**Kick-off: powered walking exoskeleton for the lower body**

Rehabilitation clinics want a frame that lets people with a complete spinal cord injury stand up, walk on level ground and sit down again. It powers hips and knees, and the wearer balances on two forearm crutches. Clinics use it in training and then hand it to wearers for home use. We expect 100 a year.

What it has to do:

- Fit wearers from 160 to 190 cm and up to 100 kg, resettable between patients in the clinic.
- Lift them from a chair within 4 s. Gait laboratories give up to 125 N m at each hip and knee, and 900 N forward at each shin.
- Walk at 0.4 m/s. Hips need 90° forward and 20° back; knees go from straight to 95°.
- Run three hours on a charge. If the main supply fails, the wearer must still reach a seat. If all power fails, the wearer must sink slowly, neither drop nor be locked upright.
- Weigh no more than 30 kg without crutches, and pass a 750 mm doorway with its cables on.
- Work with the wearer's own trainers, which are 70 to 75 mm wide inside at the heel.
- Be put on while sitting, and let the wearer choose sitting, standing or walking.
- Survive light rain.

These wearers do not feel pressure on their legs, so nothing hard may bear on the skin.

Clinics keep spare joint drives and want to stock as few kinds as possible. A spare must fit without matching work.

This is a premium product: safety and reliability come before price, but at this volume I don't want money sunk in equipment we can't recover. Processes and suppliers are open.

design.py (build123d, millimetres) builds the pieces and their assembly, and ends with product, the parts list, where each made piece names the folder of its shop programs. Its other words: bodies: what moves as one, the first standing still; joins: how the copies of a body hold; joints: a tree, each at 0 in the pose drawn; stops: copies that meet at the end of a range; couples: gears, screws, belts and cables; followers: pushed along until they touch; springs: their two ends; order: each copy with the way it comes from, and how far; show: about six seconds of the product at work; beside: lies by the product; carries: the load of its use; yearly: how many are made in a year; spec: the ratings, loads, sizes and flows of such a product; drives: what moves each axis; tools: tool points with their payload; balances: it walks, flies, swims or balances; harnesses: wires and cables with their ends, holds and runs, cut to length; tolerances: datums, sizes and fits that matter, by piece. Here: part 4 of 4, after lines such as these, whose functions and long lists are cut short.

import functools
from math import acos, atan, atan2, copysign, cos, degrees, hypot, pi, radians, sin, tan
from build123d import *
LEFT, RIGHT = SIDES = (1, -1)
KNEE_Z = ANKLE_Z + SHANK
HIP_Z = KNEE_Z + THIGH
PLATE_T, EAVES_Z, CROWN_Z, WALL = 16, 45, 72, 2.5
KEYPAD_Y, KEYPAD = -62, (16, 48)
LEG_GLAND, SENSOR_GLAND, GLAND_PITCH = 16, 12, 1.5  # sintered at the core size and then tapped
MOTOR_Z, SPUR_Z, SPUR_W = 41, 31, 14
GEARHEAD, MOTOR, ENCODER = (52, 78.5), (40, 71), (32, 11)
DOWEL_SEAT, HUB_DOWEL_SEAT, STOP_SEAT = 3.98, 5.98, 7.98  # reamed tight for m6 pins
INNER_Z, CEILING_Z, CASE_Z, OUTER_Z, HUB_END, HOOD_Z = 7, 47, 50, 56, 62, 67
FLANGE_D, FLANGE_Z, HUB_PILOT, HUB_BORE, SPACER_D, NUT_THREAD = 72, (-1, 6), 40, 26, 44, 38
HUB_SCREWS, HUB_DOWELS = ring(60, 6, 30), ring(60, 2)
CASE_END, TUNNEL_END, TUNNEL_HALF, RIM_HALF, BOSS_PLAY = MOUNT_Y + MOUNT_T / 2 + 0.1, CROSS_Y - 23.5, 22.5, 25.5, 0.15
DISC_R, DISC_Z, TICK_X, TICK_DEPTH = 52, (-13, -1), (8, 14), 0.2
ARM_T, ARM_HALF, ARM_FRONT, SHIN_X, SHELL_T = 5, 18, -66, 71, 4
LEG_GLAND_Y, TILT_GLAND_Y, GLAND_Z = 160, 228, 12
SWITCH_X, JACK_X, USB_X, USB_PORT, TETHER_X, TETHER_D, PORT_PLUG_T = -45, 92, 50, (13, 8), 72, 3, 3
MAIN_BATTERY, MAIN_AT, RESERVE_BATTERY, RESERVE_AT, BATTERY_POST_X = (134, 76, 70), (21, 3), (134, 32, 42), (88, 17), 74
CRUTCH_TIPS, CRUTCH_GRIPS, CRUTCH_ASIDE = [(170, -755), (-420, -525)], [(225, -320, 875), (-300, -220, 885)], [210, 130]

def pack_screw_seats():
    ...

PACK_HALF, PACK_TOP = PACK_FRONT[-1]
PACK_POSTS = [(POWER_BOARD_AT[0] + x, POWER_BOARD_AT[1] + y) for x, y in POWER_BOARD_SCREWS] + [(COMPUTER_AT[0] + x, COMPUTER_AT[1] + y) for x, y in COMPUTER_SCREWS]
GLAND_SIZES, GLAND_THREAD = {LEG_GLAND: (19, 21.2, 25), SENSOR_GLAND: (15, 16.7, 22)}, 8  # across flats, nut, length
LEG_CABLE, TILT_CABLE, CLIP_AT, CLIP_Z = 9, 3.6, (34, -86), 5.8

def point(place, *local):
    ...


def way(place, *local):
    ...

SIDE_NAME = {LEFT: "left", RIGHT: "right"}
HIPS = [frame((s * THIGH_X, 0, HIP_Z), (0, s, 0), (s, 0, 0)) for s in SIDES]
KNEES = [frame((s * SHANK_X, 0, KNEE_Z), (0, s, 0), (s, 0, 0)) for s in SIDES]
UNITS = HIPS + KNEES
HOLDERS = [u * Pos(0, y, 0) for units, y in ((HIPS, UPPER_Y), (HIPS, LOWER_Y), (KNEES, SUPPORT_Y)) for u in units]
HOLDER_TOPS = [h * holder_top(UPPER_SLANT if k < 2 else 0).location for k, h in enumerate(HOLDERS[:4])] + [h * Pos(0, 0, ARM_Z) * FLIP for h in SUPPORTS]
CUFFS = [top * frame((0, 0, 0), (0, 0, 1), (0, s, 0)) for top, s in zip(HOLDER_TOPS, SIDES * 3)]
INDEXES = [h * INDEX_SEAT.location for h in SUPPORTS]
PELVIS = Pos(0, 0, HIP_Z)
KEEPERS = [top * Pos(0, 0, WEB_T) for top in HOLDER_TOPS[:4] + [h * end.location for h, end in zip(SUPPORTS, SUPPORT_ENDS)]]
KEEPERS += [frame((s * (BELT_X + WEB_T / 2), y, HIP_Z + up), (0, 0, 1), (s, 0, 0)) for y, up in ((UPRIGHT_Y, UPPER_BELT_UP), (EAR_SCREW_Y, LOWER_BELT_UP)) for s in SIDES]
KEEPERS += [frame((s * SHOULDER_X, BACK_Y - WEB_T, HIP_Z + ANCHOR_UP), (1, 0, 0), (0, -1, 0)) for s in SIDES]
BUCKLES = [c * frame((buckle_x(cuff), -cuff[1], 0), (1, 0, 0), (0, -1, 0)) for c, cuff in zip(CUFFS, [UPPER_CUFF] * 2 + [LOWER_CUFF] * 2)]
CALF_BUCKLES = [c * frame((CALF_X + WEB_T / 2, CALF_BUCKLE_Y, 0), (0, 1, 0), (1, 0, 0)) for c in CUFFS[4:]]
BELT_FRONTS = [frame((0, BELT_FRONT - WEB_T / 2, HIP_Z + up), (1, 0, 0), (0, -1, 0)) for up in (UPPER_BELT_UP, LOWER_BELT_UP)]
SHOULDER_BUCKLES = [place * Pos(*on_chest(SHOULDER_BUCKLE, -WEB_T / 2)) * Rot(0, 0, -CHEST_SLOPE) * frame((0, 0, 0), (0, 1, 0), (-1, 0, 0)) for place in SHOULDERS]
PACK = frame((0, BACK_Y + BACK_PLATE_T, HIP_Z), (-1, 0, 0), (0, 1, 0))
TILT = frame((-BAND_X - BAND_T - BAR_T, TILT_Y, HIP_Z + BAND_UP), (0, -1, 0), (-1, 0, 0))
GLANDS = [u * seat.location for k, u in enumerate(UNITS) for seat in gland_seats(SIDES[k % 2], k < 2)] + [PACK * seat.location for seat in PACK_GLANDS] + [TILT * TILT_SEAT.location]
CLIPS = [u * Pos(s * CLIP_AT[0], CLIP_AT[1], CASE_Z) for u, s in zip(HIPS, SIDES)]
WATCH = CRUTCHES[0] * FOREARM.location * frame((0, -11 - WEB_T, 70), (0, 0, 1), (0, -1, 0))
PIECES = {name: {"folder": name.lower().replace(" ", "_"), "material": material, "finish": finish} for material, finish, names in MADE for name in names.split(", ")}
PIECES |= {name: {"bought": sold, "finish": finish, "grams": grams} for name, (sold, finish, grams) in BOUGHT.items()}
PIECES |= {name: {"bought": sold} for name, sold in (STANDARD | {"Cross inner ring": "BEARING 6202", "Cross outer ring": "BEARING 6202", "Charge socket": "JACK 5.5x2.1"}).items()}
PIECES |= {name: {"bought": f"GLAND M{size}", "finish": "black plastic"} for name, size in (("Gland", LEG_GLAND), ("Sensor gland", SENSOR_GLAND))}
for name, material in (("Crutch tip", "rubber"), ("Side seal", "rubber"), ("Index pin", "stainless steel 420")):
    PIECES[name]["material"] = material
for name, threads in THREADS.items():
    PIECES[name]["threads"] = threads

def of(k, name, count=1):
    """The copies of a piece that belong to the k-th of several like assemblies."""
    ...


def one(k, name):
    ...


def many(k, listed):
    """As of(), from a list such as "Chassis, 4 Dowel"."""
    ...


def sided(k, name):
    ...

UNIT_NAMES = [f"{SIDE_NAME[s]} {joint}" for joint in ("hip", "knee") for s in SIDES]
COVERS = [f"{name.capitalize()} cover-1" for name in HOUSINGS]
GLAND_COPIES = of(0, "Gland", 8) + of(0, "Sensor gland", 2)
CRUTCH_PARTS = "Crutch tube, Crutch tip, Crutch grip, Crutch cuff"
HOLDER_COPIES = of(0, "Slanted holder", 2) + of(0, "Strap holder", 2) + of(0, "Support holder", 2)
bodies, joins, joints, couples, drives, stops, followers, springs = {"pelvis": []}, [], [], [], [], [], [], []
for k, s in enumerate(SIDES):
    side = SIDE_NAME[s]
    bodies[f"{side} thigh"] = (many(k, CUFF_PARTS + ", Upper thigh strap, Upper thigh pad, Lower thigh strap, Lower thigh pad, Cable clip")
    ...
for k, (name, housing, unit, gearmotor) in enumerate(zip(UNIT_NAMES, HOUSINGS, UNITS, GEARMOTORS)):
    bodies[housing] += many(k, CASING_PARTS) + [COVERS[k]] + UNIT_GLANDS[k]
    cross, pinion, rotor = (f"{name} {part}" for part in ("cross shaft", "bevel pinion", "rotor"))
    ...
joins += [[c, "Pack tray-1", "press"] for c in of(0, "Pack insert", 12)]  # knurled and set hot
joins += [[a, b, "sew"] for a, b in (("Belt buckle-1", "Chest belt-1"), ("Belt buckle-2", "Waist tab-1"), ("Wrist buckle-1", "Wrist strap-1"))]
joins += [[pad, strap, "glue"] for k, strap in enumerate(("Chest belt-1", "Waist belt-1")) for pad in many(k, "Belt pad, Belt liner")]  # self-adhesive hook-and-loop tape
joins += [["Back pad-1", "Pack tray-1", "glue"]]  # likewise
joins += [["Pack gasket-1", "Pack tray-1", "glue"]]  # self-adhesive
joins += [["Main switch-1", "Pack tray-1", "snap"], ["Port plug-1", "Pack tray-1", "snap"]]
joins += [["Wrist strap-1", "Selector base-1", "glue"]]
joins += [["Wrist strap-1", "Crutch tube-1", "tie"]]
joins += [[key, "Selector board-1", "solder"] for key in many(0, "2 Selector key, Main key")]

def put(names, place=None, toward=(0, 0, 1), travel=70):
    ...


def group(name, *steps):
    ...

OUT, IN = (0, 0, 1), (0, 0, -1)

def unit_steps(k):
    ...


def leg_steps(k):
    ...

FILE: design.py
def strap_steps(k):
    steps = []
    for n in (k, k + 2):
        steps += [put(HOLDER_COPIES[n], HOLDERS[n], IN, 40), put(of(n, "Holder screw", 2), HOLDERS[n], IN, 40)]
    for n, which in ((k, "Upper"), (k + 2, "Lower")):
        steps += [{"put": of(k, f"{which} thigh strap"), "in_place": "opened"}, put(one(n, "Keeper"), KEEPERS[n], travel=20), put(of(n, "Keeper screw", 2), KEEPERS[n], travel=20),
                  {"put": of(k, f"{which} thigh pad"), "in_place": "opened"}, put(one(n, "Strap buckle"), BUCKLES[n])]
    cuff, top = CUFFS[k + 4], HOLDER_TOPS[k + 4]
    return steps + [
        group(f"knee support {k + 1}", put(one(k, "Support arm")), put(one(k, "Shin shell"), cuff, travel=120), put(of(k, "Shell screw", 2), cuff, (0, 1, 0), 120),
              *[put(c, cuff, (0, -1, 0)) for c in many(k, "Calf tab, Tab washer, Tab screw")], put(one(k, "Shin pad"), cuff, (0, 1, 0), 120)),
        put(HOLDER_COPIES[k + 4], top, travel=40), put(of(k, "Support screw", 2), top, travel=45), put(f"@knee support {k + 1}", cuff, (0, -1, 0), 120),
        put(many(k, "Index body, Index pin"), INDEXES[k], travel=20), put(one(k, "Side pad"), cuff, (0, 1, 0)), {"put": of(k, "Calf strap"), "in_place": "opened"},
        put(one(k + 4, "Keeper"), KEEPERS[k + 4]), put(of(k + 4, "Keeper screw", 2), KEEPERS[k + 4]), put(many(k, "Buckle socket, Buckle plug"), CALF_BUCKLES[k], travel=12),
        put(one(k, "Clamp pad"), KNEES[k], IN)]


SHELL_SEATS = [PACK * seat.location for seat in pack_screw_seats()]
order = [step for k in range(4) for step in unit_steps(k)] + leg_steps(0) + leg_steps(1) + [
    group("pack", put("Pack tray-1"), put(of(0, "Pack insert", 4), PACK), *[put(c, seat) for c, seat in zip(of(1, "Pack insert", 4), SHELL_SEATS)],
          put(of(2, "Pack insert", 4), PACK, IN), put("Back plate-1", PACK, IN), put(of(0, "Tray screw", 4), PACK, IN), put("Pack gasket-1", PACK, travel=100),
          *[put(GLAND_COPIES[n], GLANDS[n]) for n in (6, 7, 8)], {"put": ["Computer board-1"], "path": [[0, 0, -4], [0, 100, 0]]}, put("Power board-1", PACK, travel=100),
          put(of(0, "Post screw", len(PACK_POSTS)), PACK, travel=100), put(["Main switch-1", "Charge socket-1"], PELVIS), put("Port plug-1", PELVIS)),
    group("tilt sensor", put("Tilt base-1"), put("Tilt board-1", TILT), put(of(0, "Post screw", len(PACK_POSTS) + 2)[-2:], TILT)),
    group("selector", put("Selector board-1"), put(many(0, "2 Selector key, Main key"), WATCH), put("Selector top-1", WATCH), put("Selector base-1", WATCH, IN),
          put(of(0, "Selector screw", 2), WATCH, IN)),
    put("Pelvic band-1")]
for k in range(2):
    order += [group(f"bracket {k + 1}", put(sided(k, "hip bracket")), put(of(k, "Band dowel", 4), HIPS[k], IN)), put(f"@bracket {k + 1}", HIPS[k]),
              put(of(2 * k, "Band screw", 4), HIPS[k], IN), put(one(k, "Trunk upright"), HIPS[k], IN), put(of(2 * k + 1, "Band screw", 4), HIPS[k], IN)]
for k in range(2):
    order += [put(f"@{SIDE_NAME[SIDES[k]]} leg", HIPS[k], travel=160), put(of(k, "Hub screw", 6), HIPS[k], IN)]
order += [put("@pack", PACK), put(of(0, "Pack spacer", 4), PACK, travel=100), put("Nut plate-1", PACK, travel=100), put(of(0, "Pack bolt", 4), PACK, IN),
          put(["Main battery-1", "Reserve battery-1"], PACK, travel=100), put(of(0, "Battery pad", 2), PACK), put(of(0, "Battery bar", 2), PACK), put(of(0, "Pack screw", 4), PACK),
          put("@tilt sensor", TILT), put("Tilt box-1", TILT), put(of(0, "Tilt screw", 2), TILT), put("Sensor gland-2", GLANDS[9], travel=20)]
for k, name in enumerate(UNIT_NAMES):
    order += [put(f"@{name} cover", UNITS[k]), put(of(k, "Cover screw", 4), UNITS[k], IN, 40)]
order += [put("Pack shell-1", PACK), *[put(c, seat) for c, seat in zip(of(1, "Pack screw", 4), SHELL_SEATS)], *strap_steps(0), *strap_steps(1),
          *[put(one(k, "Hip pad"), HIPS[k], IN) for k in range(2)], put(of(0, "Shoulder anchor", 2), PACK, IN, 40),
          put(of(5, "Keeper", 2), PACK, IN, 40), put(of(5, "Keeper screw", 4), PACK, IN, 40), {"put": of(0, "Shoulder strap", 2), "in_place": "opened"}, put("Back pad-1", PACK, IN, 40),
          {"put": ["Chest belt-1", "Waist belt-1", "Waist tab-1"], "in_place": "opened"}, {"put": many(0, "2 Shoulder loop, 2 Shoulder tab"), "in_place": "opened"}]
for n in range(6, 10):
    order += [put(one(n, "Keeper"), KEEPERS[n]), put(of(n, "Keeper screw", 2), KEEPERS[n])]
order += [put(of(0, "Belt buckle", 2) + of(0, "Belt pad", 2), BELT_FRONTS[0]), put(of(0, "Belt liner", 2), BELT_FRONTS[0], IN), put(of(0, "Shoulder buckle", 2), SHOULDER_BUCKLES[0]),
          *[put(many(k, CRUTCH_PARTS), HIPS[k], travel=150) for k in range(2)],
          {"put": ["Wrist strap-1"], "in_place": "opened"}, put("Wrist buckle-1", WATCH, IN, 10), put("@selector", WATCH, travel=20)]


# Wiring
# Rails: 25.9 V, 100 A for 10 s, from the main battery or the reserve (XT90, 40 A slow MAXI fuse each), over their soft-starting switches to each leg;
#   a leg's 20 A slow MAXI fuse guards two AWG14 cores a pole (26 A without end) and two Mega-Fit contacts (40 A);
#   5 V 1 A from the power board to the computer, which makes 3.3 V for itself and the tilt sensor; 12 V 0.1 A and 3.3 V 1 A on each drive board;
#   29.4 V 2 A in from the charge socket (3 A fuse); the selector runs on a CR2032 and speaks by radio.
# Standing up in 3 s with 125 N m in all four joints takes at most 1530 W: with the battery's sag (45 milliohms) 57 A when it is full and 72 A at 24.5 V, half of it in each leg,
#   which is 180% of fuses that bear 200% for 4 s. Below 24.5 V the computer starts no rise, and only lets the wearer sit down.
# Each motor (6 A, 30 A peak) hangs on the bridge of its drive board, J3; its encoder on J4, the joint's angle sensor on J5, the keypad on J6.
# Brake: the bridge's low side shorts the motor, and the drive board's relay then takes the short over. Like its kind, it has no holding brake.
# The hip cables come from the power board, the knee cables from the hip drive boards: PUR jacket, screen, and CAN as a twisted pair.
# Service: each is made on the bench, and its housings go on after the glands. With its gland nuts slack a cover slides back along the cable to bare the plugs.
# Heat: some 12 W a joint in walking leave by gearhead, mount and thermal pad through the uncovered chassis, so the covers have no vents.
# Stop: the enable line holds the battery switches shut and the brakes off. It dies with the main switch, and the watchdog latches it low.
#   It goes down the legs at battery voltage, so that the 0.7 V by which the motors lift a knee's ground mean nothing to it.

SENSOR_CORES = [("+3V3", "red"), ("GND", "black"), ("SCL", "yellow"), ("SDA", "green")]
ENCODER_CORES = SENSOR_CORES[:2] + [("ENCA", "white"), ("ENCB", "blue"), ("INDEX", "grey")]
SUPPLY_CORES = [("+24V", "red")] * 2 + [("GND", "black")] * 2
BUS_CORES = [("CANH", "yellow"), ("CANL", "green"), ("EN24", "white"), ("SCREEN", "grey")]  # the last is the drain wire, earthed in the pack only
PACK_CORES = [("+5V", "red"), ("GND", "black"), *BUS_CORES[:2], ("EN", "white"), ("RESERVE", "blue"), ("MAINV", "grey"), ("SPAREV", "brown"), ("BUSV", "violet"), ("CHARGING", "orange")]
KEYPAD_CORES = [("KEY1", "white"), ("GND", "black"), ("KEY2", "blue")]
GLAND_MIDDLE, IN_GLAND, IN_KNEE_GLAND = (GLAND_SIZES[LEG_GLAND][2] - GLAND_THREAD) / 2, 26.5, 18.5  # from there to the end of the jacket
HIP_LOOP, KNEE_LOOP, PAST_GEARHEAD = 390, 320, [(29, -150, 45), (26, -132, 60), (28, -118, 64.5)]


def socket(board, ref, **words):
    return {"board": board, "ref": ref, **words}


def terminal(copy, by, place, at, out, **words):
    return {"on": copy, "by": by, "at": point(place, *at), "out": way(place, *out), **words}


def gland(n):
    return {"by": GLAND_COPIES[n - 1], "at": point(GLANDS[n - 1], 0, 0, (GLAND_SIZES[LEG_GLAND if n <= 8 else SENSOR_GLAND][2] - GLAND_THREAD) / 2), "along": way(GLANDS[n - 1], *OUT)}


def clip(k):
    return {"by": one(k, "Cable clip"), "at": point(CLIPS[k], 0, 0, CLIP_Z), "along": [0, 0, 1]}


def taped(copy, place, *at):
    return {"by": "tape", "on": copy, "at": point(place, *at), "along": [0, 0, 1]}


def stripped(place, *at, along=OUT):
    return {"by": "strip", "at": point(place, *at), "along": way(place, *along)}


def led(place, *points, side=1):
    return [point(place, side * x, y, z) for x, y, z in points]


def pin_to_pin(cores):
    return [[net, f"a.{n}", f"b.{n}", *wire] for n, (net, *wire) in enumerate(cores, 1)]


def fine(cores, size="AWG28"):
    return [(net, f"{size} {colour}", 0.05) for net, colour in cores]


def lead(name, after, a, b, via, cores, cover="twisted", **words):
    return {"name": name, "after": after, "ends": {"a": a, "b": b}, "runs": [{"via": ["a", *via, "b"], "cover": cover}], "wires": pin_to_pin(cores), **words}


def leg_cable(name, plus, a, b, via, holds):
    """A jacketed cable whose cores go on to a supply plug and a bus plug. Each end: board, its two sockets, where the jacket ends, and the ways from there to them."""
    ends, runs, wires = {}, [["a jacket", *via, "b jacket"]], []
    cores = [("supply", n, *core, "AWG14", 11) for n, core in enumerate(SUPPLY_CORES, 1)] + [("bus", n, *core, "0.14 mm2", 0.05) for n, core in enumerate(BUS_CORES, 1)]
    for end, (board, refs, jacket, ways), rail in (("a", a, plus), ("b", b, "+24V")):
        ends[f"{end} jacket"] = jacket
        for plug, ref, path in zip(("supply", "bus"), refs, ways):
            ends[f"{end} {plug}"] = socket(board, ref, keyed="like sockets carry the same bus", fitted_in_place=True)  # on the bench, once the glands are threaded on
            runs.append({"via": [*path, f"{end} {plug}"], "cover": "twisted"})
        wires += [[net.replace("+24V", rail), f"{end} {plug}.{pin}", f"{end} jacket.{n}", f"{size} PTFE {colour}", amps] for n, (plug, pin, net, colour, size, amps) in enumerate(cores, 1)]
    through = f"{plus}>+24V" if plus != "+24V" else plus
    cable = {"kind": "4x2.1+3x0.14 screened robot cable", "d": LEG_CABLE, "from": "a jacket", "to": "b jacket",
             "cores": [[net.replace("+24V", through), str(n), str(n), f"{colour} {size}", amps] for n, (_, _, net, colour, size, amps) in enumerate(cores, 1)]}
    return {"name": name, "after": "Sensor gland-2", "ends": ends, "holds": holds, "runs": runs, "wires": wires, "cables": [cable]}


harnesses = []
for k, (name, u) in enumerate(zip(UNIT_NAMES, UNITS)):
    board, after = one(k, "Drive board"), one(k, "Angle board")
    harnesses += [
        lead(f"{name} motor", after, socket(board, "J3"), terminal(one(k, "Motor"), "lead", u, (-MOTOR[0] / 2, -268, MOTOR_Z), (-1, 0, 0)),
             [42, *led(u, (-29, -252, 46), (-33, -262, 44))], [("MS", "AWG18 PTFE red", 6), ("MB", "AWG18 PTFE black", 6)]),
        lead(f"{name} encoder", after, socket(board, "J4"), terminal(one(k, "Motor encoder"), "lead", u, (ENCODER[0] / 2, -278, MOTOR_Z), (1, 0, 0)),
             [100, *led(u, (29, -222, 40), (28, -268, 41))], fine(ENCODER_CORES)),
        lead(f"{name} angle", after, socket(board, "J5"), socket(after, "J1"),
             [85, *led(u, *PAST_GEARHEAD), "case", 59], fine(SENSOR_CORES), holds={"case": taped(one(k, "Gear case"), u, RIM_HALF + 1, -100, 61)}),
        lead(f"{name} keypad", after, socket(board, "J6"), terminal(one(k, "Keypad"), "lead", u, (0, KEYPAD_Y, CROWN_Z - 0.6), IN, row=way(u, 0, 1, 0)),
             [120, *led(u, *PAST_GEARHEAD, side=-1), "cover", 75, *led(u, (-29, -62, 62), (-16, -52, 66))], fine(KEYPAD_CORES, "AWG30"), holds={"cover": taped(COVERS[k], u, -28, -90, 67.8)}),
    ]
for k, s in enumerate(SIDES):
    side, hip, knee, (rear, front) = SIDE_NAME[s], HIPS[k], KNEES[k], (("J1", "J7"), ("J2", "J8"))[::s]
    pack_end, tail_end, knee_end = (stripped(GLANDS[n], 0, 0, GLAND_MIDDLE - length) for n, length in ((6 + k, IN_GLAND), (1 + 2 * k, IN_GLAND), (4 + k, IN_KNEE_GLAND)))
    harnesses += [
        leg_cable(f"{side} hip cable", f"{side.upper()}24",
                  ("Power board-1", (f"J{3 + k}", f"J{8 + k}"), pack_end, (["a jacket", 88], ["a jacket", 64])),
                  (one(k, "Drive board"), rear, stripped(hip, s * 35, -132, 55.5, along=(0, 1, 0)) | {"body": f"{side} thigh"}, (["b jacket", 48], ["b jacket", 72])),
                  [IN_GLAND, "pack", HIP_LOOP, *led(PELVIS, (220, 150, 175), (268, 105, 195), (264, 45, 145), side=s), "thigh", 138, *led(hip, (35, -20, 56), side=s), "clip", 46],
                  {"pack": gland(7 + k), "thigh": gland(1 + 2 * k), "clip": clip(k)}),
        leg_cable(f"{side} knee cable", "+24V",
                  (one(k, "Drive board"), front, tail_end | {"body": f"{side} thigh"}, [["a jacket", 117, *led(hip, (0, y, 65), (-30, y + 20, 55), side=s)] for y in (-212, -219)]),
                  (one(k + 2, "Drive board"), rear, knee_end | {"body": f"{side} shank"}, (["b jacket", 78, "case", 100, *led(knee, (35, -118, 55.5), side=s)], ["case", 125, *led(knee, (34, -118, 59), side=s)])),
                  [IN_GLAND, "thigh", KNEE_LOOP, *led(knee, (100, 85, 92), (112, 35, 125), (80, 2, 140), side=s), "shank", IN_KNEE_GLAND],
                  {"thigh": gland(2 + 2 * k), "shank": gland(5 + k), "case": taped(one(k + 2, "Gear case"), knee, s * 34, -80, CASE_Z + 2.5)}),
    ]

UPWARD, DOWNWARD, ACROSS = (0, 1, 0), (0, -1, 0), way(PACK, 1, 0, 0)
harnesses += [
    lead("main battery", "Main battery-1", socket("Power board-1", "J1"), terminal("Main battery-1", "lead", PACK, (45, MAIN_AT[0] + MAIN_BATTERY[1] / 2, 66), UPWARD, row=ACROSS),
         [96, *led(PACK, (54, 112, 72))], [("GND", "AWG8 silicone black", 40), ("MAIN", "AWG8 silicone red", 40)], "bonded"),
    lead("reserve battery", "Main battery-1", socket("Power board-1", "J2"), terminal("Reserve battery-1", "lead", PACK, (-10, RESERVE_AT[0] + RESERVE_BATTERY[1] / 2, 48), UPWARD, row=ACROSS),
         [105, *led(PACK, (-18, 134, 62), (-44, 140, 72))], [("GND", "AWG8 silicone black", 40), ("SPARE", "AWG8 silicone red", 40)], "bonded"),
    lead("main switch", "Main switch-1", socket("Power board-1", "J5"), terminal("Main switch-1", "spade 4.8", PACK, (SWITCH_X, PACK_TOP - 17, GLAND_Z), DOWNWARD, row=ACROSS, pitch=7),
         [75, *led(PACK, (-43, 212, 34))], [("LOGIC", "AWG22 red", 0.3), ("ON", "AWG22 orange", 0.3)]),
    lead("charge socket", "Main switch-1", socket("Power board-1", "J6"), terminal("Charge socket-1", "solder", PACK, (JACK_X, PACK_TOP - 13, GLAND_Z), DOWNWARD, row=ACROSS, pitch=4),
         [95, *led(PACK, (68, 212, 42), (90, 242, 28))], [("CHARGE", "AWG20 red", 2), ("GND", "AWG20 black", 2)]),
    lead("computer", "Main switch-1", socket("Power board-1", "J7"), socket("Computer board-1", "J1"), [60, *led(PACK, (25, 208, 42))], fine(PACK_CORES, "AWG26")),
    {"name": "tilt sensor", "after": "Sensor gland-2", "holds": {"pack": gland(9), "box": gland(10)},
     "ends": {"a": socket("Computer board-1", "J2", fitted_in_place=True), "b": socket("Tilt board-1", "J1", fitted_in_place=True, after="@tilt sensor")},
     "runs": [["a", 68, "pack", 220, *led(PELVIS, (-200, 140, 200), (-200, 110, 135)), "box", 31.3, "b"]],
     "cables": [{"kind": "4x0.14 screened cable", "d": TILT_CABLE, "from": "a", "to": "b", "cores": [[net, str(n), str(n), colour, 0.01] for n, (net, colour) in enumerate(SENSOR_CORES, 1)]}]},
]

# Tolerances: the dowel holes of hubs and links are gauged from face and pilot, so that any drive unit fits any link.
# A unit's housing and the pelvic frame stay sets: each is bolted up, and a reamer goes through its dowel holes before the pins go in.

HUB_DOWEL_POSITION = 0.016


def hub_dowel_holes(d, z):
    return {"datums": [[0, HUB_PILOT / 2 + 3, DISC_Z[1]], [HUB_PILOT / 2, 0, DISC_Z[1] - 1.5]],
            "features": [{"at": [x, y, sum(z) / 2], "d": d, "size": "H7", "position": HUB_DOWEL_POSITION} for x, y in HUB_DOWELS]}


tolerances = {
    "Output hub": hub_dowel_holes(HUB_DOWEL_SEAT, FLANGE_Z),
    **{f"{side} {link}": hub_dowel_holes(6, DISC_Z) for side in ("Left", "Right") for link in ("hip bracket", "knee arm")},
    "together": [["Chassis", "Gear case"], ["Chassis", "Motor mount"],
                 *[[f"{side} hip bracket", plate] for side in ("Left", "Right") for plate in ("Pelvic band", "Trunk upright")]],
}



def pose(left, right, seconds):
    """Hip, knee and ankle angles of each leg."""
    return {"move": {f"{side} {joint}": angle for side, leg in (("left", left), ("right", right)) for joint, angle in zip(("hip", "knee", "ankle"), leg)}, "seconds": seconds}


UPRIGHT, SWING, HEEL_STRIKE, PUSH_OFF, SEATED = (0, 0, 0), (32, 58, 12), (22, 4, -5), (-16, 4, 18), (95, 100, 5)
CRUTCHES_OUT = {"move": {f"{SIDE_NAME[s]} crutch": aside for s, aside in zip(SIDES, CRUTCH_ASIDE)}, "seconds": 0.5}
STRIDE = [pose(SWING, UPRIGHT, 0.5), pose(HEEL_STRIKE, PUSH_OFF, 0.5), pose(UPRIGHT, SWING, 0.5), pose(PUSH_OFF, HEEL_STRIKE, 0.5)]

product = {
    "name": "Powered hip and knee walking exoskeleton",
    "yearly": 100,
    "pieces": PIECES,
    "bodies": bodies,
    "joins": joins,
    "joints": joints,
    "stops": stops,
    "couples": couples,
    "followers": followers,
    "springs": springs,
    "drives": drives,
    "tools": [{"on": one(k, cuff), "at": point(CUFFS[n + k], SHIN_X, 0, 0)[:2] + [z], "payload_kg": kg}  # the thighs and lower legs of a 100 kg wearer
              for k in range(2) for cuff, n, z, kg in (("Slanted holder", 0, HIP_Z - 170, 10), ("Support arm", 4, KNEE_Z - 250, 6))],
    "balances": True,  # it walks, and the wearer keeps the balance on the crutches
    "beside": many(0, CRUTCH_PARTS) + many(1, CRUTCH_PARTS),
    "harnesses": harnesses,
    "order": order,
    "tolerances": tolerances,
    "show": [CRUTCHES_OUT] + STRIDE + [pose(UPRIGHT, UPRIGHT, 0.5), pose(SEATED, SEATED, 2), pose(UPRIGHT, UPRIGHT, 3)],
    "carries": [{"on": ["Left footplate-1", "Right footplate-1"], "newtons": 1000}],
    "spec": {"grams": 31200, "volts": 25.9, "run_hours": 3,  # 30 kg and two crutches
             "loads": [{"on": "Support arm-1", "newtons": 900, "way": [0, -1, 0], "at": point(CUFFS[4], SHIN_X, ARM_FRONT, 0)},
                       *[{"joint": name, "newton_metres": 125} for name in UNIT_NAMES]]},
}
